We are a toy company with our own assembly hall, and our shops want a lively pet toy for the gift season.
We need a battery-powered dancing robot bulldog for children from three years.

1. It walks forward on four legs on a hard floor, at 25 mm/s or more on fresh cells, and wags its tail as it goes. It plays a tune, and lights up at the eyes, chest, back, rump and tail.
2. Standing, it fits a box space 220 mm long, 110 mm wide and 160 mm high.
3. It weighs no more than 420 g with its cells.
4. It runs at 4.5 V on AA cells (IEC LR6, up to 14.5 mm across and 50.5 mm long). It takes about 1.8 W while walking and plays for 4 hours on one set.
5. Children will hold its legs while it runs, and force one leg against another. Neither may break the drive.
6. A paw stands a sideways pull of 30 N. The toy still works after falls from 0.9 m on to a hard floor.
7. It meets EN 71 and EN IEC 62115. The cells can be reached only with a tool, the cover's fastener stays with the cover, and a cell put in backwards does no harm.
8. We will sell 100,000 a year. Parts and assembly together should cost no more than 6 euros, without cells and packing.
9. We sell at least two colour schemes from the same tooling, and we have no paint line.
10. Our line staff change every season. A lead connected in the wrong place must not damage anything, and the timing of the legs must not depend on anyone's eye.
11. Returned toys must open with hand tools, so that we can reach the drive and the electronics.

# The design

**What the walk asks for**

The hard limits are 420 g, 25 mm/s and 6 euros. At 420 g the dog weighs 4.1 N. A leg that only swings about a fixed hip drags its paw forward as hard as it pushed back, so the paws must also lift.

Each leg therefore rides on a crank pin of 2 mm throw, and a fixed post 11.5 mm above the crank's axis runs in a slot in the leg. The paw rises and falls 4 mm and swings 2 × 70.5 / 11.5 = 12 mm each way. Two diagonal pairs push in turn, so a turn makes at most 48 mm. I expect 35 to 42 mm after scuffing.

Lifting takes 4.1 N × 2 mm = 8 mN m. Scuffing at a friction of 0.5 takes 0.5 × 4.1 × 12 = 25 mN m. The drive must give 33 mN m. A 3 mm throw would walk faster but needs 50 mN m, which leaves little between walking and a safe overload limit.

**One motor or four**

Four geared motors at perhaps 0.80 euro each would take over half the budget, and would need sensors to keep step. One brushed motor of size 130 and two crankshafts, 56 mm apart, do it mechanically.

The motor gives 1.5 mN m stalled and 8,600 rpm free at 4.5 V. A 10-tooth pinion on a 24-tooth crown, then three stages of 10 to 36, give 112 to 1. At 60 per cent efficiency that is 100 mN m stalled and 77 rpm free. Under 33 mN m it turns at about 52 rpm.

A worm would save wheels. At 35 per cent efficiency it leaves 59 mN m, and about 41 on spent cells, too little to slip an overload clutch.

The motor lies fore and aft. Laid across, it needs 36.5 mm with its shaft, which leaves less than 6 mm on each side inside the torso; board, stand and plugs need 10. Lengthwise, the gear case is 21 mm wide, with the board on one flank and the speaker on the other.

**A child holds a leg**

A clutch at the motor would not help when a front leg is forced against a hind one, because the gears tie both shafts together. Each crankshaft gets its own clutch, after the last mesh. A sprung plate with two 40 degree dogs sits in pockets of the shaft gear. The spring presses with 5.2 N, and with 6 N when lifted. At a friction of 0.15 the clutch holds about 40 mN m and slips at 45. That puts 45 / 9 = 5 N on a tooth.

The dogs lie at 6.6 and 4.6 mm radius, so they drop in at one angle only and the gait returns by itself.

**Timing that nobody can get wrong**

The shafts are 3 mm steel bar with ground flats. Each crank's pin stands square to the flat, so the same casting pressed on the other end lies half a turn away. Two jig pins through the case hold both shaft gears in step until it is shut.

An eccentric on the rear shaft moves a yoke by 2 mm each way. On the tail's 8 mm arm that swings it 14 degrees.

**Sideways pulls**

Two pads on the flank, 24.8 mm apart in height, support each leg. An outward pull of 30 N at the sole, with the crank pin up, loads the hip screw with 30 × 69.3 / 10.3 = 202 N. Under its 7 mm washer that is 17 MPa on the leg's ABS. The crank's 13.4 mm flange lies behind a 10.8 mm hole, so the crank cannot be pulled out.

The paw is the weaker link. With the pull at the claw tips, an ankle lug 3 mm thick would see about 46 MPa, against some 40 for ABS. The lug is therefore 4 mm thick, which gives 46 × (3/4)² = 26 MPa there. With the pull at the middle of the claws, 11 mm ahead of the leg's grip, it sees about 18 MPa.

**Balance, and a torso that opens sideways**

The nose reaches 119 mm ahead of the waist, but the front claws only 50 mm. The three cells therefore lie side by side under the middle of the torso, behind the front paws.

Torso, belly and head split left and right. A top and bottom split would cut the wiring in two. Here everything with a lead is laid into the open left half and plugged in before the right half goes on. The head's hollow spigot is trapped in the neck wall and passes the eyes' wires.

**Materials and moulds**

At 100,000 a year all the plastic is injection moulded. The shells are ABS, which is tough, cements well and comes in any colour. Each colour is its own piece, so a new scheme needs only new pellets, at the price of more pieces. Lenses are tinted ABS. Walls are mostly 1.3 to 1.6 mm, with draft along each half's draw.

Gears alternate between acetal and PA6 at every mesh, because unlike plastics wear less on each other. Toe caps and hip discs are each one moulding used four times, and the crank is one zinc die-casting used four times, which saves moulds. The crank's bore is 0.02 mm smaller than the shaft, where the plastic hubs have 0.06, because zinc gives less. Its screw hole is 2.5 mm, where plastic would want 2.2. Contacts are stamped phosphor bronze, and springs are coiled wire.

Motor, switch, speaker, lamps, connectors, axles and screws are bought.

**Leads that forgive a wrong plug**

Twenty-six wires end in ten keyed plugs. Cells, switch, speaker and motor have 7, 6, 5 and 3 ways. Only lamps share a size, with one pin-out. A wide plug cannot enter a narrow socket. A narrow plug in a wide one either bridges no live pair or sits behind a lamp's resistor, and a swapped lamp still has a resistor. No wire enters a leg.

Ribs in the battery box keep the flat end of a reversed cell off its contact, and a MOSFET on the board is to block reversed supply. The model shows the board with its sockets only, so its circuit must still be drawn.

**Assembly and repair**

1. Build the shafts, then the gearbox on its jig, then the cranks.
2. Fill the left halves of torso and belly, plug in the leads, and screw on the right halves.
3. Fit the back armour, studs and shoulders, then the legs, cells, door and tail.

For repair, the hip discs prise out to reach the hip screws. Then studs, shoulders and armour come off, and the torso unscrews. Cement stays within head, legs, chest light and tail.

**Check against the brief**

1. Walking: to be tested. At about 350 g I estimate 56 rpm and 33 mm/s on fresh cells. Tail and lights are provided, and a speaker; the tune is still to be written.
2. Size: met, at 196 × 96 × 143 mm over nose, tail, hip discs and ears, in a space of 220 × 110 × 160.
3. Mass: 347 g is the estimate, and it could reach 387 g. About 17 g of that is what zinc cranks weigh more than acetal ones. Both are under 420 g, the higher by only 8 per cent, so this is not proven until a moulded toy is weighed.
4. Supply: 4.5 V is met. The largest cells fit: 3 × 14.5 = 43.5 mm across in 44.4, and 50.5 mm long with 2.7 mm left for the spring. Motor 0.25 A and lamps 0.13 A come near 0.4 A, or 1.8 W. Four hours need 1.6 Ah; to be tested.
5. Held or forced legs: to be tested. Slip varies from 39 to 67 mN m as friction goes from 0.1 to 0.25. The motor stalls at 70 on spent cells, so a dry clutch has little margin. With both ends held, two clutches need 2 × 45 = 90, and on spent cells the motor stalls instead. The board must then cut it off, as planned after 0.5 s. The left and right legs at either end share one shaft with no clutch between them, so forcing those two against each other loads the cranks' press fits directly. With its pin up, a crank takes 2 × 68.5 / 9.5 = 14 mN m for each newton at the paw. On the flat in its bore, 7 mm long and 2.2 mm wide, that is 3 × 14 / (7 × 1.1²) = 5 MPa. Acetal, at about 65 MPa, would yield at 13 N. The cranks are therefore die-cast in zinc, which at about 220 MPa holds to 44 N on paper. That adds some cost and mass. At 44 N the guide post also presses on the leg's 1.5 mm wall with 44 × 59 / 9.5 = 273 N, or 40 MPa, all that ABS takes. If a child can pull harder, the slot needs a thicker wall and the crank a longer bore. Cranks and guide posts are to be tested this way.
6. Paw pull: holds on paper, with 26 MPa in the lug at the claw tips and 18 at the middle of the claws, against some 40 for ABS; to be tested. Falls: to be tested.
7. Safety: the door has one captive M2.5 screw, and reversed cells are blocked by ribs. The standards are to be tested.
8. Volume: the processes suit it. Price: not costed; the 6 euros stay open until mouldings, bought parts and assembly time are priced.
9. Colours: met, without paint.
10. Timing: met. Wrong leads: met by the keyed plugs, once the board's circuit is drawn with a resistor for each lamp. Like lamp plugs can then be swapped, without harm.
11. Repair: met with a screwdriver and a prising tool, as far as the gearbox and the board. To open the gear case itself, the pressed cranks must be pulled off. That part stays open: it needs a hand puller, and proof that the cranks grip again. Pressed studs may grip less the second time. A child could choke on a loose one, so repaired toys get new studs, large and small, with a shank of 3.09 mm in place of 3.0. The sockets are 2.91 mm across their flats. Even if the first stud has pressed these back to 3.0 mm for good, the new one bites by the same 0.09 mm. A pull test must prove it. This works only once, because the sockets may then stand at 3.09 mm. A toy that is opened a second time therefore gets new torso halves, with studs of 3.0 mm.

Other trade-offs: the paws scuff a little, and the four soles never stand flat on the floor together.

The model that follows is the toy as sold, so the repair studs are not in it. They must be ready, and have passed their pull test, before the first mended toy goes back to a child.

design.py (build123d, millimetres) builds the pieces and their assembly, and ends with product, the parts list, where each made piece names the folder of its shop programs. Its other words: bodies: what moves as one, the first standing still; joins: how the copies of a body hold; joints: a tree, each at 0 in the pose drawn; holds_by: the pair that keeps a setting, or hand, or load; stops: copies that meet at the end of a range; loops: pins that close a linkage; couples: gears, screws, belts and cables; followers: pushed along until they touch; springs: their two ends; cables: drawn only; order: each copy with the way it comes from, and how far; show: about six seconds of the product at work; along: threaded on before the wire is fixed; yearly: how many are made in a year; spec: the ratings, loads, sizes and flows of such a product; drives: what moves each axis; balances: it walks, flies, swims or balances. Part 1 of 4:

FILE: design.py
"""Mecha Dog: a walking, dancing robot bulldog. One motor turns two crankshafts, which carry the four legs and wag the tail.

Sizes are in the dog's own axes: x forward from the waist, y to its left, z up from the soles at mid-step.
Side outlines are (x, z), front outlines (y, z), plans (x, y). In an outline, a list of points is a smooth curve and the rest are corners.
"""
import math
from functools import cache

from build123d import *


WALL = 1.5
RIB = 1.2
GAP = 0.15  # between mouldings that meet
CEMENT = 0.05  # bond line
PRESS = 0.06  # by how much a pressed lamp or shaft is larger than its hole
CRANK_PRESS = 0.02  # the same in the cranks, whose zinc gives less than plastic
DRAFT = math.tan(math.radians(1))
CORE_DRAFT = math.tan(math.radians(0.6))  # ribs and deep bosses
RIM_THINNING = 0.85  # sculpted walls thin toward the rim, for the core's draft

# Tapping screws, 2.2 mm, and their bosses
SCREW_PILOT, SCREW_CLEAR, SCREW_WELL = 1.7, 2.4, 4.8
SCREW_LENGTH, CASE_SCREW_LENGTH = 8, 18  # two diameters of full thread in the plastic
BOSS_D, WELL_BOSS_D = 4.4, 7.2
SPIGOT, WELL_FLOOR = 1.0, 2.6
PEG_D, PEG_CRUSH = 3.0, 0.09  # a pressed peg is round in a hexagon socket, whose flats give way and take up the moulds' scatter
LED_D, LED_HOLDER_D, LED_PITCH, LED_LEG = 3.0, 5.4, 2.5, 4  # T-1 lamp, with its legs cropped
WIRE_D, WIRE_BEND = 0.8, 2.5

# Walking gear
HIP_X, CRANK_Z = 28, 59
THROW = 2  # at the legs' upright position one diagonal pair is lifted by twice this, and the four paws are not level
GUIDE_Z, GUIDE_D, GUIDE_LENGTH = 70.5, 4.5, 2.9
PADS, PAD_GAP = ((46.5, 5), (71.3, 8)), 0.25  # height and diameter: below and above each crank they take a sideways push on the leg
SHAFT_D, SHAFT_FLAT, SHAFT_LENGTH = 3, 1, 47  # a D-shaft, 2.5 across its flat: each hub and crank goes on one way only
SHAFT_LAND = (-6.6, -1.1)  # round between the two flats, whose ends are the shoulders for bush and hub
CRANK_D, CRANK_PIN_D, CRANK_IN, CRANK_OUT, CRANK_PIN_LENGTH = 10.4, 5.6, 16.5, 28, 5.2
CRANK_FLANGE_D, CRANK_FLANGE_T, END_PLAY = 13.4, 1.3, 0.2  # the flange lies behind the flank, so a leg cannot be pulled off
HIP_SCREW_D, HIP_SCREW_LENGTH, HIP_PILOT = 2.9, 8, 2.5  # the pilot is for zinc
HIP_BOSS_D, HIP_RIB_X, HIP_RIB_FOOT = 8.8, 4, 43  # ribs in the leg flank its boss and its guide slot
FLANK_RIBS, FLANK_RIB_FOOT, FLANK_RIB_Y = ((36, 88), (20, 88), (-20, 88), (-36, 79)), 49.5, 17.3  # x and top: inside the core, beside each crank

# Head: side outlines at each distance from the middle, from the crown forward and round
HEAD = (
    (0, ((75, 137.3), (90, 134.7), (101, 125.5), (106, 110), (106, 93), (101.4, 74.5), (84.5, 65.5), (68, 68.5), (57, 80), (50.5, 98), (50.5, 116), (60, 131.5))),
    (10, ((75, 136.3), (89.3, 133.6), (99.7, 124.6), (104.6, 109.5), (105.2, 93), (100.8, 75), (84.5, 66.1),
        (68.3, 69), (57.5, 80.3), (51.1, 98), (51.2, 115.7), (60.6, 130.6))),
    (20, ((74, 132.5), (86.3, 130), (95, 122.3), (99.3, 109), (102, 93.5), (99, 76.5), (84, 67.3), (69, 70), (58.5, 81), (52.3, 98), (52.8, 114), (61.5, 127.5))),
    (28, ((72, 124.5), (81.5, 122.5), (88, 116.5), (92.3, 106), (96, 93), (94.7, 79), (83, 69.8), (70, 72), (60.3, 82.2), (54.7, 97), (55.4, 110.5), (62.5, 121))),
    (33, ((70.5, 113.5), (77, 112), (81.5, 107.5), (84.5, 100), (87, 91), (86.5, 81), (79, 74.5), (70.5, 76), (63, 84), (59, 95), (59.5, 104.5), (64, 111))),
    (35.3, ((70, 102), (73.5, 101), (76, 98.5), (77.5, 94.5), (78, 89.5), (77, 85), (74, 82), (70, 82.5), (66.3, 86.5), (64.4, 92), (64.6, 97.5), (66.8, 101))),
    (36, ((70.5, 94), (71.7, 93.7), (72.6, 92.8), (73, 91.6), (73, 90.3), (72.5, 89), (71.5, 88.3), (70.2, 88.4), (69, 89.4), (68.4, 91), (68.5, 92.5), (69.3, 93.6))),
)
HEAD_WALL, JAW_PANEL_RISE, BROW_SLOT_DEPTH, CREASE_DEPTH = 1.6, 1.3, 0.7, 0.6
JAW_PANEL = [(44, 111), [(55, 107.5), (65, 102.6), (79, 99)], [(77, 96), (75, 90), (74.3, 83.5)], (70, 82), (66, 77), (60, 68), (44, 68)]
BROW_CREASE = [(80, 129.6), (87, 129.8), (104, 128.4), (104, 129.8), (87, 131.2), (80, 131)]
TEMPLE_CREASE = [[(55.2, 108.5), (56.5, 115.6), (62, 122.6)], [(61.4, 123.1), (55.8, 115.9), (54.4, 108.7)]]
BROW_SLOTS = (((91.3, 126.3), (93.2, 120)), ((96, 126.3), (98, 120.3)))
BROW_SLOT_W = 1.6
EYE_SOCKET = [[(80.8, 99.3), (85, 106.3), (90, 110.8), (95.5, 111.6), (100.3, 109.8), (103.6, 106)], (104.5, 102), [(101, 96.3), (95, 95.4), (88, 96)]]
EYE_Y, EYE_Z, EYE_D = 21.6, 103.5, 14.6
EYE_PLATE_X, EYE_LAMP_X, EYE_LENS_X, EYE_FRONT_X, EYE_FLOOR_Y = 75.5, 87.3, 90, 96.8, 13.5
EYE_TAB_H, EYE_TAB_Y = 5, 31.5
HEAD_SCREWS = ((67, 122), (86, 73.5))  # under the ear and the muzzle
SPIGOT_Z, SPIGOT_Y, SPIGOT_WALL = (78, 101.5), 11, 2  # the head's hollow spigot passes the neck's front wall
NECK_FLANGE, NECK_PLAY = 3.2, 0.05  # its flange lies behind that wall, and its shoulder in front
MUZZLE_PEGS = (76, 90)  # heights
STRIPE_HALF, STRIPE_T, STRIPE_FRONT_Z, STRIPE_REAR_Z = 9.3, 1.1, 109.3, 117
STRIPE_STEP, STRIPE_STEP_RISE = [(-5.6, 108), (5.6, 108), (3.6, 113.6), (-3.6, 113.6)], 0.35
STRIPE_PEGS = (68, 86)

# Muzzle: front outlines of one jowl, from the cheek to the nose
JOWL = (
    (65, ((-4, 112), (14, 111), (27, 101), (34, 87.5), (38.2, 77), (35.6, 66.3), (26, 62.2), (12, 63.6), (-4, 73.5), (-14, 95))),
    (76, ((-3.6, 111.3), (13.6, 110.3), (26.2, 100), (33.3, 85.6), (37.6, 76), (35, 66.5), (25.6, 62.6), (12, 64.1), (-3.6, 74), (-13.5, 95))),
    (88, ((-3, 110.5), (13.2, 109.4), (25, 99.3), (31.7, 84.8), (35.9, 75), (33.4, 66.8), (24.8, 63.1), (12, 64.8), (-3, 75), (-13, 95))),
    (98, ((-2.4, 109.6), (12.5, 108.3), (23.9, 99.3), (30.1, 86), (33, 75.8), (30.4, 67.6), (23, 64.2), (12, 66), (-2.4, 76.5), (-12, 95))),
    (106.8, ((-1.8, 108.6), (11.2, 107), (21.2, 99), (27, 87.5), (29.2, 78.5), (26.6, 71), (20, 66.9), (11, 69), (-1.8, 78.5), (-10.5, 95))),
    (113, ((-1, 106.3), (9, 104.3), (17, 98), (22.2, 89.5), (23.8, 81.3), (22, 75.8), (16.8, 72.8), (9.5, 74.5), (0, 81.3), (-8, 95))),
    (116.8, ((0.3, 101.3), (6.4, 100), (11.6, 96), (15, 90.3), (16.2, 85.3), (15, 82), (11.6, 80.4), (6.8, 81.7), (0.8, 86), (-3.6, 95))),
    (118.2, ((2.7, 96.3), (5.2, 95.6), (7.4, 93.6), (9, 91), (9.6, 88.7), (9.2, 87), (7.8, 86.4), (5.3, 87.1), (2.6, 89.3), (1, 93.3))),
    (118.5, ((4, 94), (5.4, 93.6), (6.5, 92.5), (7.4, 91.1), (7.7, 89.8), (7.5, 88.9), (6.7, 88.6), (5.4, 89), (3.9, 90.2), (3, 92.3))),
)
CHIN = [(62, -21.1), [(73, -20.7), (94, -18.2), (106.5, -11.6), (112, 0), (106.5, 11.6), (94, 18.2), (73, 20.7)], (62, 21.1)]
CHIN_EDGE = ((0, 3), (0.7, 1.5), (2, 0.5), (4, 0))  # height over the jaw's underside, and how far in
CHIN_Z, CHIN_RISE, LIP_Z, LIP_AHEAD = 60.3, 1.5, 88, 3
MUZZLE_BACK = [(55, 120), (55, 55), (74, 55), (73.6, 61), [(72.6, 63.5), (69.3, 70), (68.6, 77), (70.6, 82), (74, 86)], (76, 120)]
WHISKERS = (((26.4, 71.3), (24.6, 70)), ((24.7, 74.2), (22.6, 72.7)), ((22.5, 77.5), (20.2, 75.8)))
WHISKER_W = 1.5
NOSE = [[(-9, 105.2), (-5, 106.5), (0, 106.9), (5, 106.5), (9, 105.2)], (8.6, 104), (0.5, 95.5), (-0.5, 95.5), (-8.6, 104)]
NOSE_BACK_X, NOSE_CENTRE, NOSE_R = 106.7, (102, 0, 96), 17.4
NOSE_FLANGE = [(-10, 104.4), (10, 104.4), (10, 103.8), (1, 94.4), (-1, 94.4), (-10, 103.8)]  # between the face and the muzzle's collar
NOSE_SEAT_X = 108.4

# Ear: sections from back to front, and its outline from the side
EAR = (
    (55, ((13, 119), (17.5, 128), (23, 133.9), (28.3, 135.6), (33, 132.6), (36.3, 125.5), (38.8, 116), (39.5, 105), (28, 100), (14, 106))),
    (64, ((13.7, 123), (18.6, 132.6), (24.4, 137.9), (30.3, 139.6), (36, 136.4), (39.6, 128), (41.8, 117.5), (42.3, 105), (29, 100), (14, 107))),
    (73, ((14, 124), (19, 133.6), (25, 139.1), (31, 140.8), (37, 137.6), (40.8, 129), (42.8, 118), (43.2, 105), (30, 100), (14, 108))),
    (82, ((13.7, 123.5), (18.7, 132.9), (24.5, 138.1), (30.2, 139.6), (35.8, 136.4), (39.6, 128.2), (41.9, 117.5), (42.4, 105), (29, 100), (14, 107))),
    (92, ((13, 121), (18, 129.5), (23, 134.6), (28, 135.8), (32.5, 132.6), (36, 125.5), (38.6, 116), (39.3, 105), (28, 100), (14, 106))),
)
EAR_OUTLINE = [(59.1, 146), [(60.3, 136.4), (61.5, 128.3), (64.3, 120.9), (69.8, 117.4), (76, 116.9), (82, 121.5), (85.5, 129.9), (87.5, 136.6)], (89.8, 146)]
EAR_T, EAR_RIM, EAR_DISH = 2.4, 1.7, 0.4
EAR_TONGUE, EAR_TONGUE_Y = (68, 78.4, 129.1, 132.1), 12  # x, x, z, z, and its tip: it is cemented in a blind socket of the head
EAR_ROOT = (66, 80, 19.8, 21.6)  # x, x, y, y: a rib under the fold ties the tongue to the ear

# Back armour: half plans from the tail end forward, at each height
REAR_BACK = (
    (58, ((-54.3, 0), (-53.6, 12), (-49.5, 23), (-38, 29.8), (-18, 31.7), (4, 31), (22, 21), (28, 0))),
    (73, ((-51, 0), (-50.4, 11.7), (-46.7, 22.3), (-36, 29.2), (-17.5, 31.2), (3, 30.3), (20, 20.5), (26, 0))),
    (87, ((-44.7, 0), (-44.2, 11), (-40.6, 20.5), (-31.5, 27.2), (-16, 29.7), (1.5, 28.3), (16, 19), (21, 0))),
    (97, ((-33, 0), (-32.3, 9.3), (-29, 17), (-22.5, 22.3), (-12, 24.6), (0.5, 23.3), (11, 15.5), (15, 0))),
    (103, ((-17.5, 0), (-17, 6), (-15, 11), (-11.5, 14.5), (-6, 16), (0.5, 15), (6, 10), (8.5, 0))),
    (105.3, ((-5, 0), (-4.8, 1.4), (-4.3, 2.6), (-3.4, 3.5), (-2, 4), (-0.4, 3.7), (1, 2.4), (1.6, 0))),
)
FRONT_BACK = (
    (88, ((-4.5, 0), (-4, 12), (-1, 22.5), (10, 29), (34, 30.3), (56, 29), (70, 19), (75, 0))),
    (103, ((0.3, 0), (0.8, 11), (3.8, 20.5), (13.5, 26.8), (35, 29), (55, 27.5), (68, 18), (72, 0))),
    (112, ((8.5, 0), (9.2, 9.7), (12.5, 18), (20.5, 23.7), (36.5, 26), (53, 24.3), (63, 16), (67, 0))),
    (118.5, ((22, 0), (22.6, 7), (25, 12.8), (30, 17), (38.5, 18.6), (48.5, 17.2), (55, 11.3), (57.5, 0))),
    (121.4, ((36.5, 0), (36.7, 1.5), (37.3, 2.8), (38.4, 3.7), (40, 4.1), (42, 3.8), (43.4, 2.5), (44, 0))),
)
REAR_BACK_EDGE = [(-60, 61), (-49, 61), [(-47.4, 66), (-43.8, 73.4), (-36.6, 80.2), (-26, 83.9), (-13, 83.6)], (-10.6, 85), (1.2, 112), (-60, 112)]
FRONT_BACK_EDGE = [(0.2, 125), [(1, 96.8), (14, 102.5), (29, 106), (39, 103.6)], (44.8, 101.5), (48, 125)]
STRIPE_IN, STRIPE_OUT = 2.4, 11.6  # edges of the light stripes at the tail end
FRONT_STRIPES, REAR_STRIPES = (3, 45), (-60, -4)
STRIPE_Y, STRIPE_BAR_Z = (STRIPE_IN + STRIPE_OUT) / 2, 62.4  # a bar joins the rear stripes over the tail
LENS_RISE, LENS_T = 0.3, 1.0
BACK_LAMPS = {"front": (42.8, 112), "rear": (-47.6, 68.5)}  # x and z of the sockets' mouths, one under the end of each stripe
MIRROR_Z, MIRROR_ANGLE = 119.5, 50  # where the front lamps' axes meet the bevel that turns their light along the stripes
LENS_FEET, LENS_FOOT_D = {"front": (14, 35), "rear": (-12, -33)}, 4.2
STUD_D, STUD_H, STUD_SHANK, STUD_GRIP = 6.4, 3.8, 4.5, 3.6
FRONT_STUDS = ((39.2, 108.2, 29.2), (7.5, 101.5, 25.4))  # x, z and y of the crown
REAR_STUDS = ((-14.5, 88.4, 30.8), (-39, 84.6, 25.6))
STUD_SEATS = [((x, z), crown - STUD_H) for x, z, crown in (*FRONT_STUDS, *REAR_STUDS)]

# Shoulder plate
SHOULDER = (
    (25.4, ((29, 105.5), (42.5, 101), (50, 90.5), (56, 77), (62, 66), (56, 56), (28, 50), (3, 63.5), (-7, 69), (-9.8, 79), (-7.6, 88), (1, 96), (14, 102))),
    (31, ((29, 104.5), (41.5, 99.8), (48.7, 89.5), (54.3, 77), (59.3, 66.5), (54, 57.5), (28, 51), (3.2, 64),
        (-6.4, 69.3), (-9, 79), (-6.7, 87.5), (1.8, 95), (14.4, 101))),
    (36, ((28, 100), (38.7, 96), (45, 87.5), (49.5, 77.5), (52, 69), (48, 61), (27, 55), (4.5, 65.5), (-3.8, 70.3), (-5.3, 78.5), (-2.6, 86), (4.7, 92), (15.5, 97.3))),
    (40, ((27, 91.5), (34, 89), (38, 84), (40.5, 78), (41, 73), (37.5, 68), (26, 65), (13, 69), (8, 73), (7, 78.5), (9, 83.5), (13.3, 87.6), (19.5, 90.5))),
    (41.6, ((25.3, 81.5), (27, 81), (28, 79.8), (28.7, 78.5), (28.7, 77), (27.7, 75.8), (25, 75), (22.5, 75.7),
        (21.2, 76.8), (21, 78.3), (21.4, 79.6), (22.3, 80.6), (23.7, 81.3))),
)
ARCH = [(3, 40), [(4, 64), (7.4, 75.5), (15.6, 83.6), (28.3, 86.4), (40.4, 83.3), (50.2, 74.3), (57.8, 63)], (72, 66), (72, 40)]
SHOULDER_STUD, SHOULDER_STUD_D, SHOULDER_SEAT_Y = (-1.3, 72), 8, 35
SHOULDER_PEGS, SHOULDER_GRIP = ((18, 92), (42, 91)), 4

# Core: side outlines at each distance from the middle
CORE_Y = 25.3
CORE_SIDE = [(-48.5, 30), (-49, 62), (-46, 73), (-39.5, 85), (-28, 93.5), (-10, 98.5), (6, 99), (30, 113), (45.5, 113), (47.5, 96), (54.5, 77), (64, 64), (64, 30)]
CORE_CHAMFER = [(-45, 30), (-45.3, 62), (-42.3, 72), (-36.5, 82), (-27, 89), (-10, 94), (6, 94.6), (30, 109),
    (44.3, 109), (46.6, 95.5), (53.6, 76.5), (63.3, 63.5), (63.3, 30)]
CORE_FLANK = [(-41, 30), (-41.3, 61), (-38.5, 70), (-33, 78), (-25, 83.5), (-10, 88), (6, 90), (30, 102), (42, 102), (44.6, 94), (51.3, 75), (61, 62.5), (61, 30)]
CORE_FOOT = [(-55, 20), (-55, 38.3), (-44.5, 38.3), (-44.5, 43.3), (-29.5, 43.3), (-29.5, 37), (42, 37), (54, 46), (56, 51), (70, 51), (70, 20)]
RUMP_NOTCH = [(-13.6, 38.2), (13.6, 38.2), (15, 41), (23, 43.2), (35, 43.2), (35, 70), (-35, 70), (-35, 43.2), (-23, 43.2), (-15, 41)]
BUMPER_Z, BUMPER_X = (52, 60.4), (-53.6, -50)
NECK_FACE = [(47.8, 104), (48.5, 99), (50.9, 90), (54.5, 81), (57.9, 75.5), (62, 70.8), (66, 67.6)]  # follows the back of the head
NECK = [(36, 107), (47.8, 107), *NECK_FACE, (66, 63.3), (48, 63.3)]
NECK_Y = 17
LAMP_WINDOWS = ((39.8, 48, 110.4, 116), (-52, -41.5, 62.6, 77))  # x, x, z, z: for the lamps of the back stripes
CHEST_SEAM, SEAM_W, SEAM_DEPTH = [(55.6, 67), (54.6, 56.5), (56.6, 53)], 0.6, 0.4
WAIST_RIBS, WAIST_RIB_X = ((92.8, 23.8), (95.2, 21.4), (97.6, 18)), (-4, 0)  # z and y of each crest
CORE_SCREWS = ((40.5, 46.5), (33, 102.4), (-27.5, 80.5))  # behind the thigh and the plates
FLANK_VENTS = (52, 55, 58, 61, 64)  # heights of the speaker's slots
RUMP_LENS_Z, RUMP_LENS_H, RUMP_RING_D, RUMP_RING_Y = 45.7, 10.2, 9.8, 5.9
RUMP_X, RUMP_LAMP_X, RUMP_HALF = -48.6, -43, 11.5
RUMP_FRAME = [(-1, 37), (13.8, 37), (16.3, 47.3), (16.3, 53), (-1, 53)]
RUMP_FRAME_SIDE = [(-47.8, 38), (-50, 38), (-50.3, 47.3), (-48.8, 51), (-47.8, 51)]
RUMP_TONGUE = (RUMP_X + WALL, RUMP_X + WALL + RIB, 44.2, 49.6)  # x, x, z, z: each end of the lens lies in a groove of the core
RUMP_TONGUE_Y = 13.3

# Belly
BELLY_Y, BELLY_FLAT_Y = 27, 15.5
BELLY_KEEL = [(-48.3, 62), (-48, 39), (-44.7, 33), [(-38, 29.8), (-26, 27), (-15, 25.2), (0, 23.3), (20, 22.2), (38, 23), (52, 26.2), (64, 33), (70.3, 41.5)], (70.5, 62)]
BELLY_CREASE = [(-42.8, 62), (-42.6, 41), (-40.5, 37),
    [(-36, 35), (-26, 32.5), (-15, 30.7), (0, 29), (20, 28.5), (36, 30.5), (48, 34), (58.5, 40), (66.3, 49)], (66.4, 62)]
BELLY_TOP = [(-60, 43), [(-6.5, 42.7), (14, 41.4), (32, 42.6), (48.6, 47), (57.2, 51.8), (63.7, 57)], (66.6, 49.2), (80, 49.2), (80, 75), (-60, 75)]
BELLY_SCREWS = ((59.8, 46.8), (-34.7, 38.8))
BELLY_PEGS = ((-20, 39.8), (34, 39.8))
SWITCH_AT, SWITCH_TILT, SWITCH_TRAVEL, OVERTRAVEL = (47.8, 25), 15.5, 4, 0.3
BEZEL = [(-14.3, 41.4), (14.3, 41.4), (25.2, 49.8), (25.2, 57), (21.5, 62.5), (-21.5, 62.5), (-25.2, 57), (-25.2, 49.8)]
BEZEL_RECESS = [(-12.5, 44.6), (12.5, 44.6), (22.6, 51), (21, 59.5), (-21, 59.5), (-22.6, 51)]
BEZEL_X, BEZEL_FRONT_X, BEZEL_SIDE_X = 64.05, 70.3, 66.6
BEZEL_SLOTS = (((15.4, 44.2), (21, 48.2)), ((14, 61.2), (20, 61.2)))
BEZEL_SPIGOT, BEZEL_EAR, BEZEL_EAR_X = 8, (2.4, 52.2, 56.8), 62.2  # its ears (width, z, z) lie behind the core's front wall
CHEST_LENS_Z, CHEST_LENS_D, CHEST_LENS_W, CHEST_LAMP_X, CHEST_LAMP_Z = 52.2, 12, 17, 61.8, 54.2

# Battery box for three IEC LR6 (AA) cells, 14.5 at most by 49.2 to 50.5
CELL_Z, CELL_PITCH, CELL_LENGTH, CELL_X = 37.2, 14.7, 50.3, -2
CONTACT_T, CONTACT_W, CONTACT_H = 0.3, 9, 13
PIP_D, PIP_H = 2.6, 0.5  # meets a plus pole, or centres a spring
CELL_SPRING_WIRE, CELL_SPRING_D, CELL_SPRING_COILS = 0.4, 4.6, 2.5
CELL_SPRING_LENGTH, CELL_SPRING_FREE = 2.9, 5.8  # 2.4 N on the shortest cell, 4.2 N on the longest
BOX_HALF, BOX_TOP, BOX_WALL = 23.6, 46, 1.3
BOX_INSIDE = (CELL_LENGTH + CELL_SPRING_LENGTH + PIP_H) / 2 + CONTACT_T
BOX_EARS, BOX_EAR_Z = (-12, 14), 35.4
DOOR_OPENING = [(-38.3, 0), (-38, 16), (-30.5, 24.4), (30.5, 24.4), (32, 16), (32.3, 0), (32, -16), (30.5, -24.4), (-30.5, -24.4), (-38, -16)]
DOOR_FRONT_X, DOOR_TAB_Y, DOOR_TAB_Z, DOOR_TAB_W, DOOR_TAB_T = 27.2, 8, 24.4, 9, 1.5
LIP_RIBS = (-13.6, -2.4, 2.4, 13.6)  # beside each tab, they hang the lip that carries the door on the box's front wall
DOOR_RIBS = (CELL_X - 14, CELL_X + 14)  # hold the cells up
DOOR_SCREW_X, DOOR_LUG_Z, NUT_Z = -41.6, 33.2, 36.3  # M2.5 in an ISO 4032 nut
KEEPER_T = 0.5  # the washer that keeps the screw in the door
DOOR_LUG_TOP = NUT_Z - RIB - KEEPER_T

# Legs: x from the hip, y outward from the seam. Hubs are (x, z, diameter, height).
ANKLE_Z = 5.6
DISC_D, DISC_SEAT = 19, 1.6
TAB_R, TAB_W, TAB_T, TAB_LENGTH, TAB_BARB, TAB_PLAY = 8.2, 5, 1, 7.2, 0.6, 0.15  # the disc snaps in, and prises out to reach the hip screw
FRONT_KNEE = [[(-16.3, 51.4), (-13, 50), (-9.6, 45), (-8.4, 37.5)], (-2, 33), (-0.6, 26)]
HIND_KNEE = [[(-15, 48), (-10.4, 45.9), (-2.8, 42.8), (3.7, 39.7), (5.9, 32.4), (4.3, 25)]]
LEGS = {
    "front": dict(
        x=HIP_X, seam=38.5, thick=8.6, disc_z=59.6, ankle_x=2.6,
        thigh=((0.6, 78.6), (-9.6, 76), (-16.7, 69.3), (-19.2, 60), (-17.5, 50), (-14, 40), (-11.5, 29), (-8.5, 19), (-1, 14.5), (5.6, 19.5),
            (8.5, 27), (12.4, 34.5), (17.7, 45), (19.7, 57), (17.4, 68), (10.8, 75.7)),
        thigh_edge=[(-26, 54), *FRONT_KNEE, (26, 26), (26, 86), (-26, 86)],
        frame=[(-8.9, 37.6), (-2, 33), (-0.6, 26), (7.2, 26), (7.4, 23.8), (-1.3, 23.4), (-4.3, 21), (-1.2, 13.8), (4.8, 10.4), (6, 8), (6, 0), (0, 0),
            (-2.8, 4), (-3, 8.5), (-7.5, 12.5), (-8.2, 15.4), (-9.6, 20.6), (-12, 26), (-12, 33)],
        web=[[(-15.5, 50.9), (-13.1, 49.8), (-9.8, 44.9), (-8.6, 37.5)], (-8.8, 30), (-11.8, 30), (-14.2, 42)],
        pocket=[(-10.3, 27), (-5, 27), (-3.5, 24.6), (-6, 21.3), (-2.4, 12.8), (2, 9), (0, 7), (-6.6, 15.6)],
        hubs=((-5.5, 30, 10.4, 9.3), (2.6, ANKLE_Z, 9.2, 8.2), (-5.6, 10.2, 6.4, 6)),
        cover=((2, 33), (-5, 31), (-9, 23), (-8, 13), (-3, 5), (4, 2.5), (9.6, 6), (9.7, 13), (8.4, 22), (6.8, 30)),
        cover_edge=[(14, 24.1), (-1.3, 23.4), (-4.3, 21), (-1.2, 13.8), (4.8, 10.4), (7.5, 12.1), (10, 13.4), (14, 13.6)],
        cover_thick=7.3, cover_screw=(3.6, 17.6), thigh_screw=(4.5, 42), thigh_pegs=((-11.5, 63), (12.5, 63)),
    ),
    "hind": dict(
        x=-HIP_X, seam=36.4, thick=8, disc_z=62.2, ankle_x=-8.4,
        thigh=((0.8, 81), (-10.2, 78), (-17.6, 69.8), (-19.9, 58.7), (-17, 48.5), (-11.5, 39), (-7.5, 29), (-4, 20.5), (2.5, 18.5),
            (8.8, 24.5), (14.3, 32), (19.3, 43), (21.3, 53), (21, 62.5), (18.2, 71), (11.6, 78)),
        thigh_edge=[(-26, 52), *HIND_KNEE, (26, 25), (26, 88), (-26, 88)],
        frame=[(-9.5, 45.4), [(-2.8, 42.6), (0.9, 41.2), (3.5, 39.4), (5.7, 32.4), (4.1, 25)], (3.4, 23.4), (-3.2, 19.4), (-4.8, 10), (-5, 0), (-10.6, 0),
            (-12.6, 3), (-10, 9), (-9.8, 14.7), (-12.6, 20), (-12.1, 28), (-13.8, 31), (-9.3, 36)],
        web=[(-14.8, 47.6), (-10.4, 45.6), (-6, 43.8), (-6, 40), (-12.6, 41)],
        pocket=[(-7.8, 42.8), (-3.3, 41), (2.6, 38.2), (4.1, 32.4), (2.4, 24.6), (-4.6, 20.4), (-6.5, 7.5),
            (-8.5, 7.5), (-8.2, 15.2), (-10.4, 21), (-10.3, 29), (-7.6, 35.5)],
        hubs=((-8, 23.6, 11.2, 8.2), (-8.4, ANKLE_Z, 9.2, 8.2), (-13.2, 32.8, 5.8, 6), (1.3, 36, 7.2, 7.6)),
        cover=((-8.7, 31), (-13.7, 28.3), (-17.2, 23.3), (-18.5, 16), (-17.3, 8.7), (-13.3, 3.3), (-7, 3), (-3.5, 10), (-3, 20), (-4.3, 28)),
        cover_edge=[(-22, 30), (-22, 3), (-12.8, 3.2), (-10, 9), (-9.8, 14.7), (-12.6, 20), (-12.1, 28), (-13, 29)],
        cover_thick=6.8, cover_screw=(-14, 13.8), thigh_screw=(10.5, 45), thigh_pegs=((-12, 64), (13.5, 64)),
    ),
}
THIGH_EDGE = ((0, 0), (0.4, 0.33), (1.4, 0.62), (3.1, 0.82), (5.3, 0.92))  # how far in, at which share of the thickness
COVER_EDGE = ((0, 0), (0.25, 0.4), (1, 0.72), (2.3, 0.92), (3.8, 1))
FRAME_T, WEB_T, LEG_WALL, LEG_PEG_D, INNER_THINNER = 6.2, 4.4, 1.3, 2.4, 0.28

# Paws: x from the ankle
TOE_CAP = (
    (0.4, ((4.9, 0), (5, 4.5), (6, 7.9), (10, 8.5), (14.3, 7.3), (17, 4), (18.3, 0))),
    (5, ((5.1, 0), (5.2, 4.4), (6.2, 7.7), (9.8, 8.2), (13.6, 6.9), (16, 3.7), (17.1, 0))),
    (8.6, ((5.9, 0), (6, 3.8), (7, 6.4), (9.5, 6.8), (12.3, 5.6), (14.2, 3), (15, 0))),
    (10.8, ((8.3, 0), (8.4, 1.3), (8.8, 2.3), (9.6, 2.6), (10.5, 2.2), (11.2, 1.2), (11.4, 0))),
)
CLAW_Y, CLAW_X, CLAW_W, CLAW_H = 5.3, 14.6, 6.8, 7
CLAW_LENGTH = {"front": 10, "hind": 9}
SOLE_T, SOLE_HALF, PAW_LUG_T = 1.4, 5, 4
INSTEP, INSTEP_H = (6.7, 12.7, -4, 4), 5  # x, x, y, y: under the toe cap, it ties the claws to the lug
TOE_PEG_X = 9.8  # the toe cap's peg is cemented in the instep
ANKLE_BOSS_Y = PAW_LUG_T / 2 + 0.1
TOE_SPRING = {"front": 3, "hind": 0}  # degrees: the front soles rise to the claws, so that they roll and do not dig in as the leg goes back
LUG_TOP, LUG_HEEL = 1.7, 0.4  # from the ankle: the two faces that key the paw

# Tail, and its drive
TAIL = [(-55.6, 59.4), [(-57, 60.6), (-60.3, 64), (-64.5, 71.5), (-65.4, 78.6)], (-67, 80.8),
    [(-69.5, 80.4), (-74.4, 76.4), (-76.5, 68.9), (-73.6, 59.2), (-65, 52.1), (-55.6, 50.4)]]
TAIL_WINDOW = [[(-57.4, 58.2), (-61.8, 62.8), (-66.2, 71), (-67.3, 77.6)], [(-68.8, 78.3), (-73, 75.2), (-74.7, 68.9), (-72, 60.2), (-64.3, 53.8), (-57.4, 52.3)]]
TAIL_W, TAIL_LENS_W, TAIL_LEDGE, TAIL_LEDGE_Y = 5.6, 4.4, 0.7, -1.7  # the lens lies in a rebate of the frame
TAIL_PLUG, TAIL_PLUG_LENGTH, LATCH_T = 5.4, 6.3, 1.1  # the plug is two arms that latch in windows of the socket
LATCH_TIP_T = 1  # the arms taper, and so clear the lamp and the lens's stem as they bend
LATCH_X, LATCH_W, LATCH_BARB = -50.2, 3, 0.45
PIPE_H, PIPE_X, TAIL_LAMP_X = 2.3, -49.9, -45.4  # between the arms, a stem of the lens takes the light of the lamp in the socket's floor
TAIL_PIVOT_X, TAIL_Z, TAIL_ARM, TAIL_THROW = -45, 56.2, 8, 2
SOCKET_W, SOCKET_X, ROCKER_HALF, ROCKER_PIN_D = 7.6, -55.4, 2.4, 2.6
ECCENTRIC_D, YOKE_Y, YOKE_T = 9.6, 10.7, 2.6

# Gearbox, module 0.5, 112 : 1
MODULE, BACKLASH = 0.5, 0.14
PINION_TEETH, CROWN_TEETH, WHEEL_TEETH = 10, 24, 36
PINION_DEDENDUM, WHEEL_DEDENDUM = 1.15, 1.35  # modules
RATIO = CROWN_TEETH / PINION_TEETH * (WHEEL_TEETH / PINION_TEETH) ** 3
IDLER_X, SECOND_ANGLE, CROWN_ANGLE = 10.96, 118, 41  # the idlers' place times both shafts alike
PINION_BORE = 1.92  # pressed on the 2 mm shaft of a 130 motor, whose knurl is drawn plain
FACE, IDLER_Y, THIRD_Y, SECOND_Y = 2.5, -3.8, 1.3, 5  # width of the wheels, and their right faces
CROWN_RING, CROWN_Y = (6, 7.4), 3.25
AXLE_D, AXLE_LENGTH, AXLE_RIGHT = 2, 20, 9  # ISO 2338, and how far it reaches into the right half
GEAR_BORE, GEAR_HUB_D, WEB_HUB_D, JOURNAL_D, JOURNAL_Y = 2.1, 3.9, 8.2, 5.6, 7.8
TIMING_R, TIMING_D = 6, 1.6  # two jig pins through the right half of the case hold the shaft gears in step until it is shut
CASE_Y, CASE_WALL = 10.5, 1.3
CASE = [(-39.4, 53), (-34.5, 47.4), (34.5, 47.4), (39.4, 53), (39.4, 72), (42.6, 75), (42.6, 98), (12, 98),
    (-2, 95.6), (-14, 87.5), (-23, 77.5), (-34, 70.8), (-39.4, 65)]
CASE_SCREWS = ((-14, 50.6), (14, 50.6), (-20.2, 76.2), (36.2, 71.5))
CASE_PEGS = ((-7, 86), (28, 84))
MOTOR_X, MOTOR_TAG_Z = 16, 7.4  # its front face; size 130

# An overload clutch on each crankshaft. The shaft gear turns freely on the shaft and never slides; a sprung plate, which two fingers
# of the hub drive, lifts out of its pockets. The two dogs lie at different radii, so they drop in at one angle only and the gait keeps its timing.
# The spring presses with 5.2 N, and 6 N lifted. With friction of 0.15 on the ramps and the fingers the clutch holds 40 mN m and slips at 45
DOG_RADII, DOG_LENGTH, DOG_H, DOG_TIP, DOG_RAMP = (6.6, -4.6), 1.4, 0.8, 0.8, 40
CLUTCH_D, PLATE_T, SLEEVE_D, FINGER_T = 15.6, 1.5, 6.4, 1.6
FINGER_WIDTHS = (3.6, 2.4)  # unlike, so that the plate fits the hub one way round
SPRING_WIRE, SPRING_D, SPRING_COILS, SPRING_FREE = 0.6, 8, 3, 12
PLATE_Y, HUB_Y = IDLER_Y + FACE, JOURNAL_Y - RIB
SPRING_LENGTH = HUB_Y - PLATE_Y - PLATE_T

# Board and speaker
BOARD_SIZE, BOARD_T, BOARD_Z, BOARD_STAND, BOARD_HOLE_X = (40, 32), 1.2, 65, 3, 17
PIN_PITCH, SOCKET_DEPTH, SOCKET_FLOOR, SOCKET_H, MATED_H = 1.25, 3.2, 1.2, 4.2, 5.7  # Molex PicoBlade, top entry: the sockets face the torso's open right side
SOCKET_ROW = 11.5
SOCKETS = {  # x from the board's middle, row, and ways: only lamps share a plug, and they have one pin-out
    "rear stripes": (-15.6, 1, 4), "speaker": (-7.2, 1, 5), "front stripes": (1.2, 1, 4), "eyes": (9, 1, 4), "motor": (16.2, 1, 3),
    "tail": (-16.3, -1, 2), "rump": (-11, -1, 2), "cells": (-2.6, -1, 7), "switch": (8.3, -1, 6), "chest": (16.1, -1, 2),
}
PLUG_SIZES = {2: "Small", 3: "Three-way", 4: "Wide", 5: "Five-way", 6: "Six-way", 7: "Seven-way"}
# The pins that have a wire. A wide plug feeds two lamps; any other has its pair in the end ways, which no narrower plug can bridge
WIRED_PINS = {ways: (1, 2, 3, 4) if size == "Wide" else (1, ways) for ways, size in PLUG_SIZES.items()}
SPEAKER_D, SPEAKER_Z, SPEAKER_Y, SPEAKER_RIM, SPEAKER_SCREW = 27, 61.5, 20.5, 2.2, (10.4, 73.9)

WHEEL_SPAN, PINION_SPAN = MODULE * WHEEL_TEETH, MODULE * (WHEEL_TEETH + PINION_TEETH) / 2
IDLER_Z = CRANK_Z + math.sqrt(WHEEL_SPAN**2 - (HIP_X - IDLER_X) ** 2)
THIRD_AT = (0, IDLER_Z + math.sqrt(PINION_SPAN**2 - IDLER_X**2))
SECOND_AT = (PINION_SPAN * math.cos(math.radians(SECOND_ANGLE)), THIRD_AT[1] + PINION_SPAN * math.sin(math.radians(SECOND_ANGLE)))
CROWN_AT = tuple(c + PINION_SPAN * f(math.radians(CROWN_ANGLE)) for c, f in zip(SECOND_AT, (math.cos, math.sin)))
MOTOR_Z = CROWN_AT[1]
# Each axle, and the y at which its bosses end in the right and the left half of the case
AXLES = (((IDLER_X, IDLER_Z), 4.5, 4.45), ((-IDLER_X, IDLER_Z), 4.5, 4.45), (THIRD_AT, 4.5, 7.95), (SECOND_AT, 0.15, 7.95), (CROWN_AT, 0.15, 7.95))


# ---------------------------------------------------------------- Sketching and lofting

AXES = {"X": Vector(1, 0, 0), "Y": Vector(0, 1, 0), "Z": Vector(0, 0, 1)}


def point(axis, u, v, h):
    """(u, v) of an outline that is seen along axis, at h on that axis."""
    return Vector({"X": (h, u, v), "Y": (u, h, v), "Z": (u, v, h)}[axis])


def runs_of(outline):
    return [item if isinstance(item, list) else [item] for item in outline]


def inset(outline, by):
    """The outline moved inward, corner by corner."""
    runs = runs_of(outline)
    flat = [(Vector(*p), 0 < k < len(run) - 1 or len(runs) == 1) for run in runs for k, p in enumerate(run)]
    spots = [p for p, _ in flat]
    hand = math.copysign(1, sum(a.cross(b).Z for a, b in zip(spots, spots[1:] + spots[:1])))
    moved = []
    for before, (p, smooth), after in zip(spots[-1:] + spots[:-1], flat, spots[1:] + spots[:1]):
        n1, n2 = (Vector(0, 0, hand).cross(d).normalized() for d in (p - before, after - p))
        q = p + ((n1 + n2).normalized() if smooth else (n1 + n2) / max(1 + n1.dot(n2), 0.3)) * by
        moved.append((q.X, q.Y))
    feed = iter(moved)
    return [[next(feed) for _ in run] for run in runs]


def wire(outline, h, axis="Y", like=None):
    """An outline as a closed wire. Curves take their spacing from like, so that the tiers of a loft match."""
    runs, edges = [[point(axis, *p, h) for p in run] for run in runs_of(outline)], []
    for run, pattern, following in zip(runs, runs_of(like or outline), runs[1:] + runs[:1]):
        if len(run) > 1:
            steps = [math.dist(a, b) for a, b in zip(pattern, pattern[1:])]
            edges.append(Edge.make_spline(run, parameters=[sum(steps[:k]) for k in range(len(run))]))
        edges.append(Edge.make_line(run[-1], following[0]))
    return Wire(edges)


def tiered(tiers, axis="Y"):
    """Straight faces between outlines: tiers are (h, outline)."""
    return Solid.make_loft([wire(outline, h, axis, tiers[0][1]) for h, outline in tiers], ruled=True)


def slab(outline, *tiers, axis="Y"):
    """One outline through tiers of (h, inset)."""
    return tiered([(h, inset(outline, by)) for h, by in tiers], axis)


def drafted(outline, start, end, by=0.0, axis="Y", draft=DRAFT):
    """An outline, inset by `by` at start, that narrows toward end; a negative draft widens it."""
    return slab(outline, (start, by), (end, by + abs(end - start) * draft), axis=axis)


def oblong(u0, u1, v0, v1):
    return [(u0, v0), (u1, v0), (u1, v1), (u0, v1)]


def block(x0, x1, y0, y1, z0, z1):
    return Solid.make_box(x1 - x0, y1 - y0, z1 - z0, Plane((x0, y0, z0)))


def slot(a, b, width, start, end, axis="Y", draft=-DRAFT):
    """A round-ended slot from a to b, which widens toward end."""
    a, b = Vector(*a), Vector(*b)
    along = (b - a).normalized()
    across, wires = Vector(-along.Y, along.X), []
    for h, r in ((start, width / 2), (end, width / 2 - abs(end - start) * draft)):
        p = [point(axis, q.X, q.Y, h) for q in (a + across * r, b + across * r, b + along * r, b - across * r, a - across * r, a - along * r)]
        wires.append(Wire([Edge.make_line(p[0], p[1]), Edge.make_three_point_arc(*p[1:4]), Edge.make_line(p[3], p[4]), Edge.make_three_point_arc(p[4], p[5], p[0])]))
    return Solid.make_loft(wires, ruled=True)


def turned(at, *profile, axis="Y"):
    """A round feature at (u, v). The profile is (diameter, h) from one end to the other; a list of three is an arc."""
    spot = lambda d, h: point(axis, at[0] + d / 2 * math.cos(1), at[1] + d / 2 * math.sin(1), h)
    runs = [[spot(*p) for p in run] for run in runs_of(profile)]
    runs = [[spot(0, runs_of(profile)[0][0][1])], *runs, [spot(0, runs_of(profile)[-1][-1][1])]]
    edges = []
    for run, following in zip(runs, runs[1:] + runs[:1]):
        if len(run) == 3:
            edges.append(Edge.make_three_point_arc(*run))
        if (run[-1] - following[0]).length > 1e-6:
            edges.append(Edge.make_line(run[-1], following[0]))
    return Solid.revolve(Face(Wire(edges)), 360, Axis(point(axis, *at, 0), AXES[axis]))


def post(at, d, tip, root, axis="Y"):
    """A boss or a bore of diameter d at tip, with draft toward root."""
    length = abs(root - tip)
    return turned(at, (d, tip), (d + 2 * length * (DRAFT if length < 14 else CORE_DRAFT), root), axis=axis)


def pin(at, d, root, tip, axis="Y"):
    """A short straight peg with a lead-in at its tip."""
    lead = math.copysign(0.3, tip - root)
    return turned(at, (d, root), (d, tip - lead), (d - 0.6, tip), axis=axis)


def seat(at, d, mouth, floor, axis="Y"):
    """A short straight hole with a lead-in at its mouth."""
    lead = math.copysign(0.25, floor - mouth)
    return turned(at, (d + 0.5, mouth - lead), (d + 0.5, mouth), (d, mouth + lead), (d, floor), axis=axis)


def deep_seat(at, d, mouth, floor):
    """A hole along y that is d across at its floor and widens, for the draft, to a lead-in."""
    wide = d + 2 * (floor - mouth) * CORE_DRAFT * 1.2
    return turned(at, (wide + 0.4, mouth - 0.2), (wide + 0.4, mouth), (wide, mouth + 0.2), (d, floor))


def peg_socket(at, mouth, floor):
    """A hexagon along y, with a lead-in at its mouth."""
    r = (PEG_D - PEG_CRUSH) / math.sqrt(3)
    corners = [(at[0] + r * math.cos(k * math.pi / 3), at[1] + r * math.sin(k * math.pi / 3)) for k in range(6)]
    return slab(corners, (mouth + 0.2, -0.3), (mouth - 0.3, 0), (floor, 0))


def both_sides(rings):
    """Half plans completed by their mirror images."""
    return tuple((h, half + tuple((x, -y) for x, y in half[-2:0:-1])) for h, half in rings)

@cache
def net(rings, axis):
    """Points on a smooth surface through rings of (h, points), closer and more evenly spaced. Between rings it never overshoots."""
    rows = []
    for h, points in rings:
        curve = Edge.make_spline([point(axis, *p[:2], p[2] if len(p) > 2 else h) for p in points], periodic=True, parameters=list(range(len(points) + 1))).geom_adaptor()
        rows.append([c for k in range(2 * len(points)) for c in Vector(curve.Value(k / 2))])
    steps = [math.dist(a, b) for a, b in zip(rows, rows[1:])]
    rates = [[(v - u) / h for u, v in zip(a, b)] for a, b, h in zip(rows, rows[1:], steps)]
    inner = [[2 * p * q / (p + q) if p * q > 0 else 0 for p, q in zip(a, b)] for a, b in zip(rates, rates[1:])]
    ends = [[r * min(max((3 - s / r) / 2, 0.6), 1.5) if r else 0 for r, s in zip(rates[k], inner[k])] for k in (0, -1)]
    slopes, grid, count = [ends[0], *inner, ends[1]], [], 3 * len(rings) - 2
    for i in range(count):
        s, k = i * sum(steps) / (count - 1), 0
        while k < len(steps) - 1 and s > steps[k]:
            s, k = s - steps[k], k + 1
        t, h = s / steps[k], steps[k]
        row = [(1 + 2 * t) * (1 - t) ** 2 * a + t * (1 - t) ** 2 * h * p + t * t * (3 - 2 * t) * b + t * t * (t - 1) * h * q
            for a, b, p, q in zip(rows[k], rows[k + 1], slopes[k], slopes[k + 1])]
        grid.append([Vector(row[j : j + 3]) for j in range(0, len(row), 3)])
    return grid


@cache
def skin(rings, depth=0.0, axis="Y"):
    """A sculpted body from its open rim (the first ring) to its crown. With depth: the surface that far under it (over it, if negative), run on past the rim."""
    grid, up = net(rings, axis), AXES[axis]
    if depth:
        hand = math.copysign(1, sum(a.cross(b).dot(up) for a, b in zip(grid[0], grid[0][1:] + grid[0][:1])))
        moved = []
        for i, row in enumerate(grid):
            moved.append([])
            for j, p in enumerate(row):
                along = grid[min(i + 1, len(grid) - 1)][j] - grid[max(i - 1, 0)][j]
                q = p - (row[(j + 1) % len(row)] - row[j - 1]).cross(along).normalized() * (hand * depth * (RIM_THINNING if i == 0 and depth > 0 else 1))
                if i == 0:
                    q += along * ((p - q).dot(up) - min(abs(depth), 0.5)) / along.dot(up)
                elif i == len(grid) - 1:
                    q += up * ((p - q).dot(up) - depth)
                moved[-1].append(q)
        grid = moved
    return Solid.make_loft([Wire([Edge.make_spline(row, periodic=True, parameters=list(range(len(row) + 1)))]) for row in grid])


def reach(body, u, v, axis="Y"):
    """How far along axis a body's surface lies at (u, v)."""
    return max(p.dot(AXES[axis]) for p, _ in body.find_intersection_points(Axis(point(axis, u, v, 0), AXES[axis])))


def one(shapes):
    """The result of a boolean as one shape."""
    return Compound(list(shapes)) if isinstance(shapes, list) else shapes


def common(body, *others):
    for other in others:
        body = one(body.intersect(other))
    return body


def less(body, *tools):
    return one(body.cut(*tools))


def joined(body, *others):
    return one(body.fuse(*others))


def flipped(shape):
    return shape.mirror(Plane.XZ)


def twin(shape):
    """A shape on the left, and its mirror image."""
    return [shape, flipped(shape)]


def right_hand(left):
    with BuildPart() as right:
        add(left)
        mirror(about=Plane.XZ, mode=Mode.REPLACE)
    return right.part


def spigot(at):
    return pin(at, BOSS_D - 0.1, 0.5, -SPIGOT)


def pilot(at):
    """From the spigot's end to half a millimetre past the screw's tip."""
    return deep_seat(at, SCREW_PILOT - 0.05, -SPIGOT, SCREW_LENGTH - WELL_FLOOR + 0.5)


def well(at, out):
    """The seat of the spigot, a floor that the screw clamps on it, and the way for its head."""
    return turned(at, (BOSS_D + 0.6, -1), (BOSS_D + 0.6, 0), (BOSS_D + 0.1, 0.3), (BOSS_D + 0.1, SPIGOT), (SCREW_CLEAR, SPIGOT), (SCREW_CLEAR, WELL_FLOOR),
        (SCREW_WELL, WELL_FLOOR), (SCREW_WELL + 2 * out * CORE_DRAFT, out))


def cross_screws(places, side, out):
    """Bosses, spigots and holes for screws that draw two half shells together: wells in the right half, pilots in the left."""
    if side == "right":
        return [post(p, WELL_BOSS_D, -1, out) for p in places], [], [well(p, out) for p in places]
    return [post(p, BOSS_D, -1, out) for p in places], [spigot(p) for p in places], [pilot(p) for p in places]


def lamp_holder(at, root, mouth, axis):
    """A socket that a 3 mm lamp is pushed into, until its flange bears on the mouth."""
    deep = lambda depth: mouth + math.copysign(1, root - mouth) * depth
    bore = turned(at, (LED_D + 0.4, deep(-0.25)), (LED_D + 0.4, mouth), (LED_D - PRESS + 0.03, deep(0.25)), (LED_D - PRESS - 0.06, deep(4.5)), axis=axis)
    return post(at, LED_HOLDER_D, mouth, root, axis), bore


# ---------------------------------------------------------------- Head

@cache
def whole_head(depth):
    half = common(skin(HEAD, depth), block(40, 120, 0, 50, 50, 150))
    return joined(half, flipped(half))


def behind_neck(by, draft):
    """All that lies behind the neck's face, moved back by so much at the seam, and on by draft."""
    outline = [(30, 120), (NECK_FACE[0][0], 120), *NECK_FACE, (NECK_FACE[-1][0], 40), (30, 40)]
    return drafted(outline, -1, NECK_Y, by - draft, draft=draft)


def spigot_body(by=0.0, start=0):
    return drafted(oblong(40, 66, *SPIGOT_Z), start, SPIGOT_Y - by, by, draft=CORE_DRAFT)


def neck_spigot():
    """Shoulder, spigot and flange: the neck's front wall lies in the groove between them."""
    groove = less(behind_neck(-NECK_PLAY, -CORE_DRAFT), behind_neck(WALL + NECK_PLAY, CORE_DRAFT), spigot_body(start=-2))
    whole = drafted(oblong(41, 64, SPIGOT_Z[0] - NECK_FLANGE, SPIGOT_Z[1] + NECK_FLANGE), 0, SPIGOT_Y + NECK_FLANGE, draft=CORE_DRAFT)
    return less(whole, groove, behind_neck(WALL + NECK_PLAY + SPIGOT_WALL + 0.2, -CORE_DRAFT))


def eye_socket(by=0.0):
    return drafted(EYE_SOCKET, EYE_FLOOR_Y + by, 42, by, draft=-DRAFT)


def ear_tongue(by=0.0, top=EAR_TONGUE[3]):
    x0, x1, foot, _ = EAR_TONGUE
    flare = (top - foot) * DRAFT
    return drafted([(x0, foot), (x1, foot), (x1 + flare, top), (x0 - flare, top)], EAR_TONGUE_Y - GAP + by, 36, by, draft=-DRAFT)


def ear_socket(by=0.0):
    """It takes the tongue, and the ear's slope where that runs down into the tongue."""
    return joined(ear_tongue(by - CEMENT), common(ear_tongue(by - CEMENT, 140), skin(EAR, by - CEMENT, "X")))


@cache
def jaw_panel(by=0.0):
    """The raised cheek, with its sloping edge."""
    return common(skin(HEAD, -JAW_PANEL_RISE - by), slab(JAW_PANEL, (0, -1 - by), (34.6, -0.5 - by), (38, 2.4 - by)))


def head_half(side):
    bosses, spigots, holes = cross_screws(HEAD_SCREWS, side, 40)
    tab = oblong(EYE_PLATE_X, EYE_PLATE_X + WALL, EYE_Z - EYE_TAB_H / 2, EYE_Z + EYE_TAB_H / 2)
    pocket_y = EYE_Y + EYE_D / 2 + 0.3
    lids = common(eye_socket(-1.4), drafted(oblong(EYE_LENS_X + 1.4, 120, 80, 130), 0, 50, 0.4, draft=-CORE_DRAFT))
    with BuildPart() as head:
        add(skin(HEAD))
        add(jaw_panel())
        add(neck_spigot())
        add(less(skin(HEAD, HEAD_WALL), *bosses, lids, ear_tongue(-WALL, 140), drafted(tab, pocket_y, 40, -RIB, draft=-DRAFT)), mode=Mode.SUBTRACT)
        for crease in (BROW_CREASE, TEMPLE_CREASE):
            add(less(drafted(crease, -1, 40, 0.1, draft=-CORE_DRAFT), skin(HEAD, CREASE_DEPTH)), mode=Mode.SUBTRACT)
        add([less(slot(a, b, BROW_SLOT_W, 5, 40), skin(HEAD, BROW_SLOT_DEPTH)) for a, b in BROW_SLOTS], mode=Mode.SUBTRACT)
        add([eye_socket(), ear_socket()], mode=Mode.SUBTRACT)
        add(spigot_body(SPIGOT_WALL, -1), mode=Mode.SUBTRACT)
        add(drafted(tab, pocket_y - 1, EYE_TAB_Y + 0.2, -0.1), mode=Mode.SUBTRACT)
        add([turned((0, z), (PEG_D + 0.1, 96), (PEG_D + 0.1, 110), axis="X") for z in MUZZLE_PEGS], mode=Mode.SUBTRACT)
        add([turned((x, 0), (PEG_D + 0.1, 131), (PEG_D + 0.1, 140), axis="Z") for x in STRIPE_PEGS], mode=Mode.SUBTRACT)
        if spigots:
            add(spigots)
        add(holes, mode=Mode.SUBTRACT)
    return head.part


def make_head_left():
    return head_half("left")


def make_head_right():
    return right_hand(head_half("right"))


@cache
def muzzle_body(depth=0.0):
    """Both jowls and the lower jaw."""
    jowl = common(skin(JOWL, depth, "X"), block(50, 130, 0, 50, 50, 120))
    lip = [[(x + LIP_AHEAD * (x > 100), y) for x, y in run] for run in inset(CHIN, depth)]
    chin = [(CHIN_Z + depth + up * (1 - depth / 5), inset(CHIN, depth + by * (1 - depth / 4))) for up, by in CHIN_EDGE]
    jaw = tiered([*chin, (LIP_Z - depth, lip)], "Z").rotate(Axis((CHIN[0][0], 0, CHIN_Z), (0, 1, 0)), -CHIN_RISE)
    return joined(jowl, flipped(jowl), jaw)


def muzzle_back(by=0.0):
    return slab(MUZZLE_BACK, (-45, -by), (45, -by))


def cheeks(by):
    return twin(common(jaw_panel(by), block(50, 90, 15, 45, 60, 100)))


def muzzle_windows(by=0.0):
    whiskers = [half for a, b in WHISKERS for half in twin(slot(a, b, WHISKER_W - 2 * by, 96, 120, "X"))]
    return [*whiskers, drafted(NOSE, 102, 122, by - CEMENT, "X", -CORE_DRAFT)]


def make_muzzle():
    with BuildPart() as muzzle:
        add(muzzle_body())
        add(less(muzzle_body(WALL), drafted(NOSE, NOSE_SEAT_X, 122, -RIB, "X", -CORE_DRAFT)), mode=Mode.SUBTRACT)
        add(muzzle_back(), mode=Mode.SUBTRACT)
        add(whole_head(-CEMENT), mode=Mode.SUBTRACT)
        add(cheeks(GAP), mode=Mode.SUBTRACT)
        add(muzzle_windows(), mode=Mode.SUBTRACT)
        for z in MUZZLE_PEGS:
            face, front = reach(whole_head(-CEMENT), 0.1, z, "X"), reach(muzzle_body(WALL), 0.1, z, "X")
            add(turned((0, z), (PEG_D - 0.6, face - 3.3), (PEG_D, face - 3), (PEG_D, face + 1), (PEG_D + 0.3, front + 0.7), axis="X"))
    return muzzle.part


def nose_dome(depth=0.0):
    return Solid.make_sphere(NOSE_R - depth, Plane(NOSE_CENTRE, x_dir=(-1, 0, 0), z_dir=(0, 1, 0)))


def make_nose():
    """It goes into the muzzle from behind, and cannot pass it."""
    with BuildPart() as nose:
        add(drafted(NOSE, NOSE_BACK_X, 122, -0.05, "X", CORE_DRAFT))
        add(nose_dome(), mode=Mode.INTERSECT)
        add(drafted(NOSE_FLANGE, NOSE_BACK_X, NOSE_SEAT_X - CEMENT, axis="X"))
        add(common(drafted([(-5, 104.4), (0, 105.3), (5, 104.4), (0, 98.6)], NOSE_BACK_X - 1, 122, 0, "X"), nose_dome(WALL)), mode=Mode.SUBTRACT)
    return nose.part


def stripe_band(by=0.0):
    edge = [(40, STRIPE_REAR_Z + by), (75, STRIPE_REAR_Z + by), (75, STRIPE_FRONT_Z + by), (115, STRIPE_FRONT_Z + by), (115, 145), (40, 145)]
    return slab(edge, (-20, 0), (20, 0))


def make_stripe():
    crown = (*((-y, ring) for y, ring in HEAD[2:0:-1]), *HEAD[:3])
    with BuildPart() as stripe:
        add(skin(crown, -STRIPE_T))
        add(common(skin(crown, -STRIPE_T - STRIPE_STEP_RISE), slab(STRIPE_STEP, (100, 0), (115, 0), axis="X")))
        add(drafted(oblong(30, 125, -STRIPE_HALF, STRIPE_HALF), 105, 145, axis="Z", draft=CORE_DRAFT), mode=Mode.INTERSECT)
        add(stripe_band(), mode=Mode.INTERSECT)
        add(whole_head(-CEMENT), mode=Mode.SUBTRACT)
        for x in STRIPE_PEGS:
            top = reach(whole_head(-CEMENT), x, 0.1, "Z")
            add(common(pin((x, 0), PEG_D, top + 2, top - 2.8, "Z"), whole_head(-STRIPE_T / 2)))
    return stripe.part


def ear_outline(by=0.0):
    return slab(EAR_OUTLINE, (5, by), (50, by))


@cache
def make_ear_left():
    x0, x1, y0, y1 = EAR_ROOT
    root = lambda inner: drafted(oblong(x0, x1, inner, y1), 126, 142, 0, "Z", -CORE_DRAFT)
    dish = slab(EAR_OUTLINE, (22, EAR_RIM), (50, EAR_RIM))
    with BuildPart() as ear:
        add(less(skin(EAR, 0, "X"), dish))
        add(common(skin(EAR, EAR_DISH, "X"), slab(EAR_OUTLINE, (21, EAR_RIM / 2), (50, EAR_RIM / 2))))
        add(ear_outline(), mode=Mode.INTERSECT)
        add(skin(EAR, EAR_T, "X"), mode=Mode.SUBTRACT)
        add(common(root(y0), skin(EAR, EAR_T / 2, "X")))
        add(less(skin(HEAD, -CEMENT), ear_tongue(0, 140)), mode=Mode.SUBTRACT)
        add(common(ear_tongue(), root(EAR_TONGUE_Y)))
    return ear.part


def make_ear_right():
    return right_hand(make_ear_left())


def make_eye_frame():
    """A bar that sits in both head halves and carries the black barrels of the eyes."""
    back, front, eyes = EYE_PLATE_X, EYE_PLATE_X + WALL, [(y, EYE_Z) for y in (-EYE_Y, EYE_Y)]
    with BuildPart() as frame:
        with BuildSketch(Plane.YZ.offset(back)):
            with Locations((0, EYE_Z)):
                SlotCenterToCenter(2 * EYE_Y, EYE_D + 0.4)
                Rectangle(2 * EYE_TAB_Y, EYE_TAB_H)
        extrude(amount=WALL)
        add([turned(p, (EYE_D + 0.2, front), (EYE_D - 0.25, EYE_LENS_X), (EYE_D - 2.7, EYE_LENS_X), (EYE_D - 2.7, EYE_LENS_X + 1.2),
            (EYE_D - 3.3, EYE_LENS_X + 1.5), axis="X") for p in eyes])
        for p in eyes:
            holder, bore = lamp_holder(p, EYE_LENS_X + 1, EYE_LAMP_X, "X")
            room = turned(p, (EYE_D - 2.5, back), (EYE_D - 3, EYE_LENS_X - 1.5), (EYE_D - 5.3, EYE_LENS_X - 0.3), (EYE_D - 5.4, EYE_LENS_X + 0.3), axis="X")
            add([less(room, holder), bore], mode=Mode.SUBTRACT)
    return frame.part
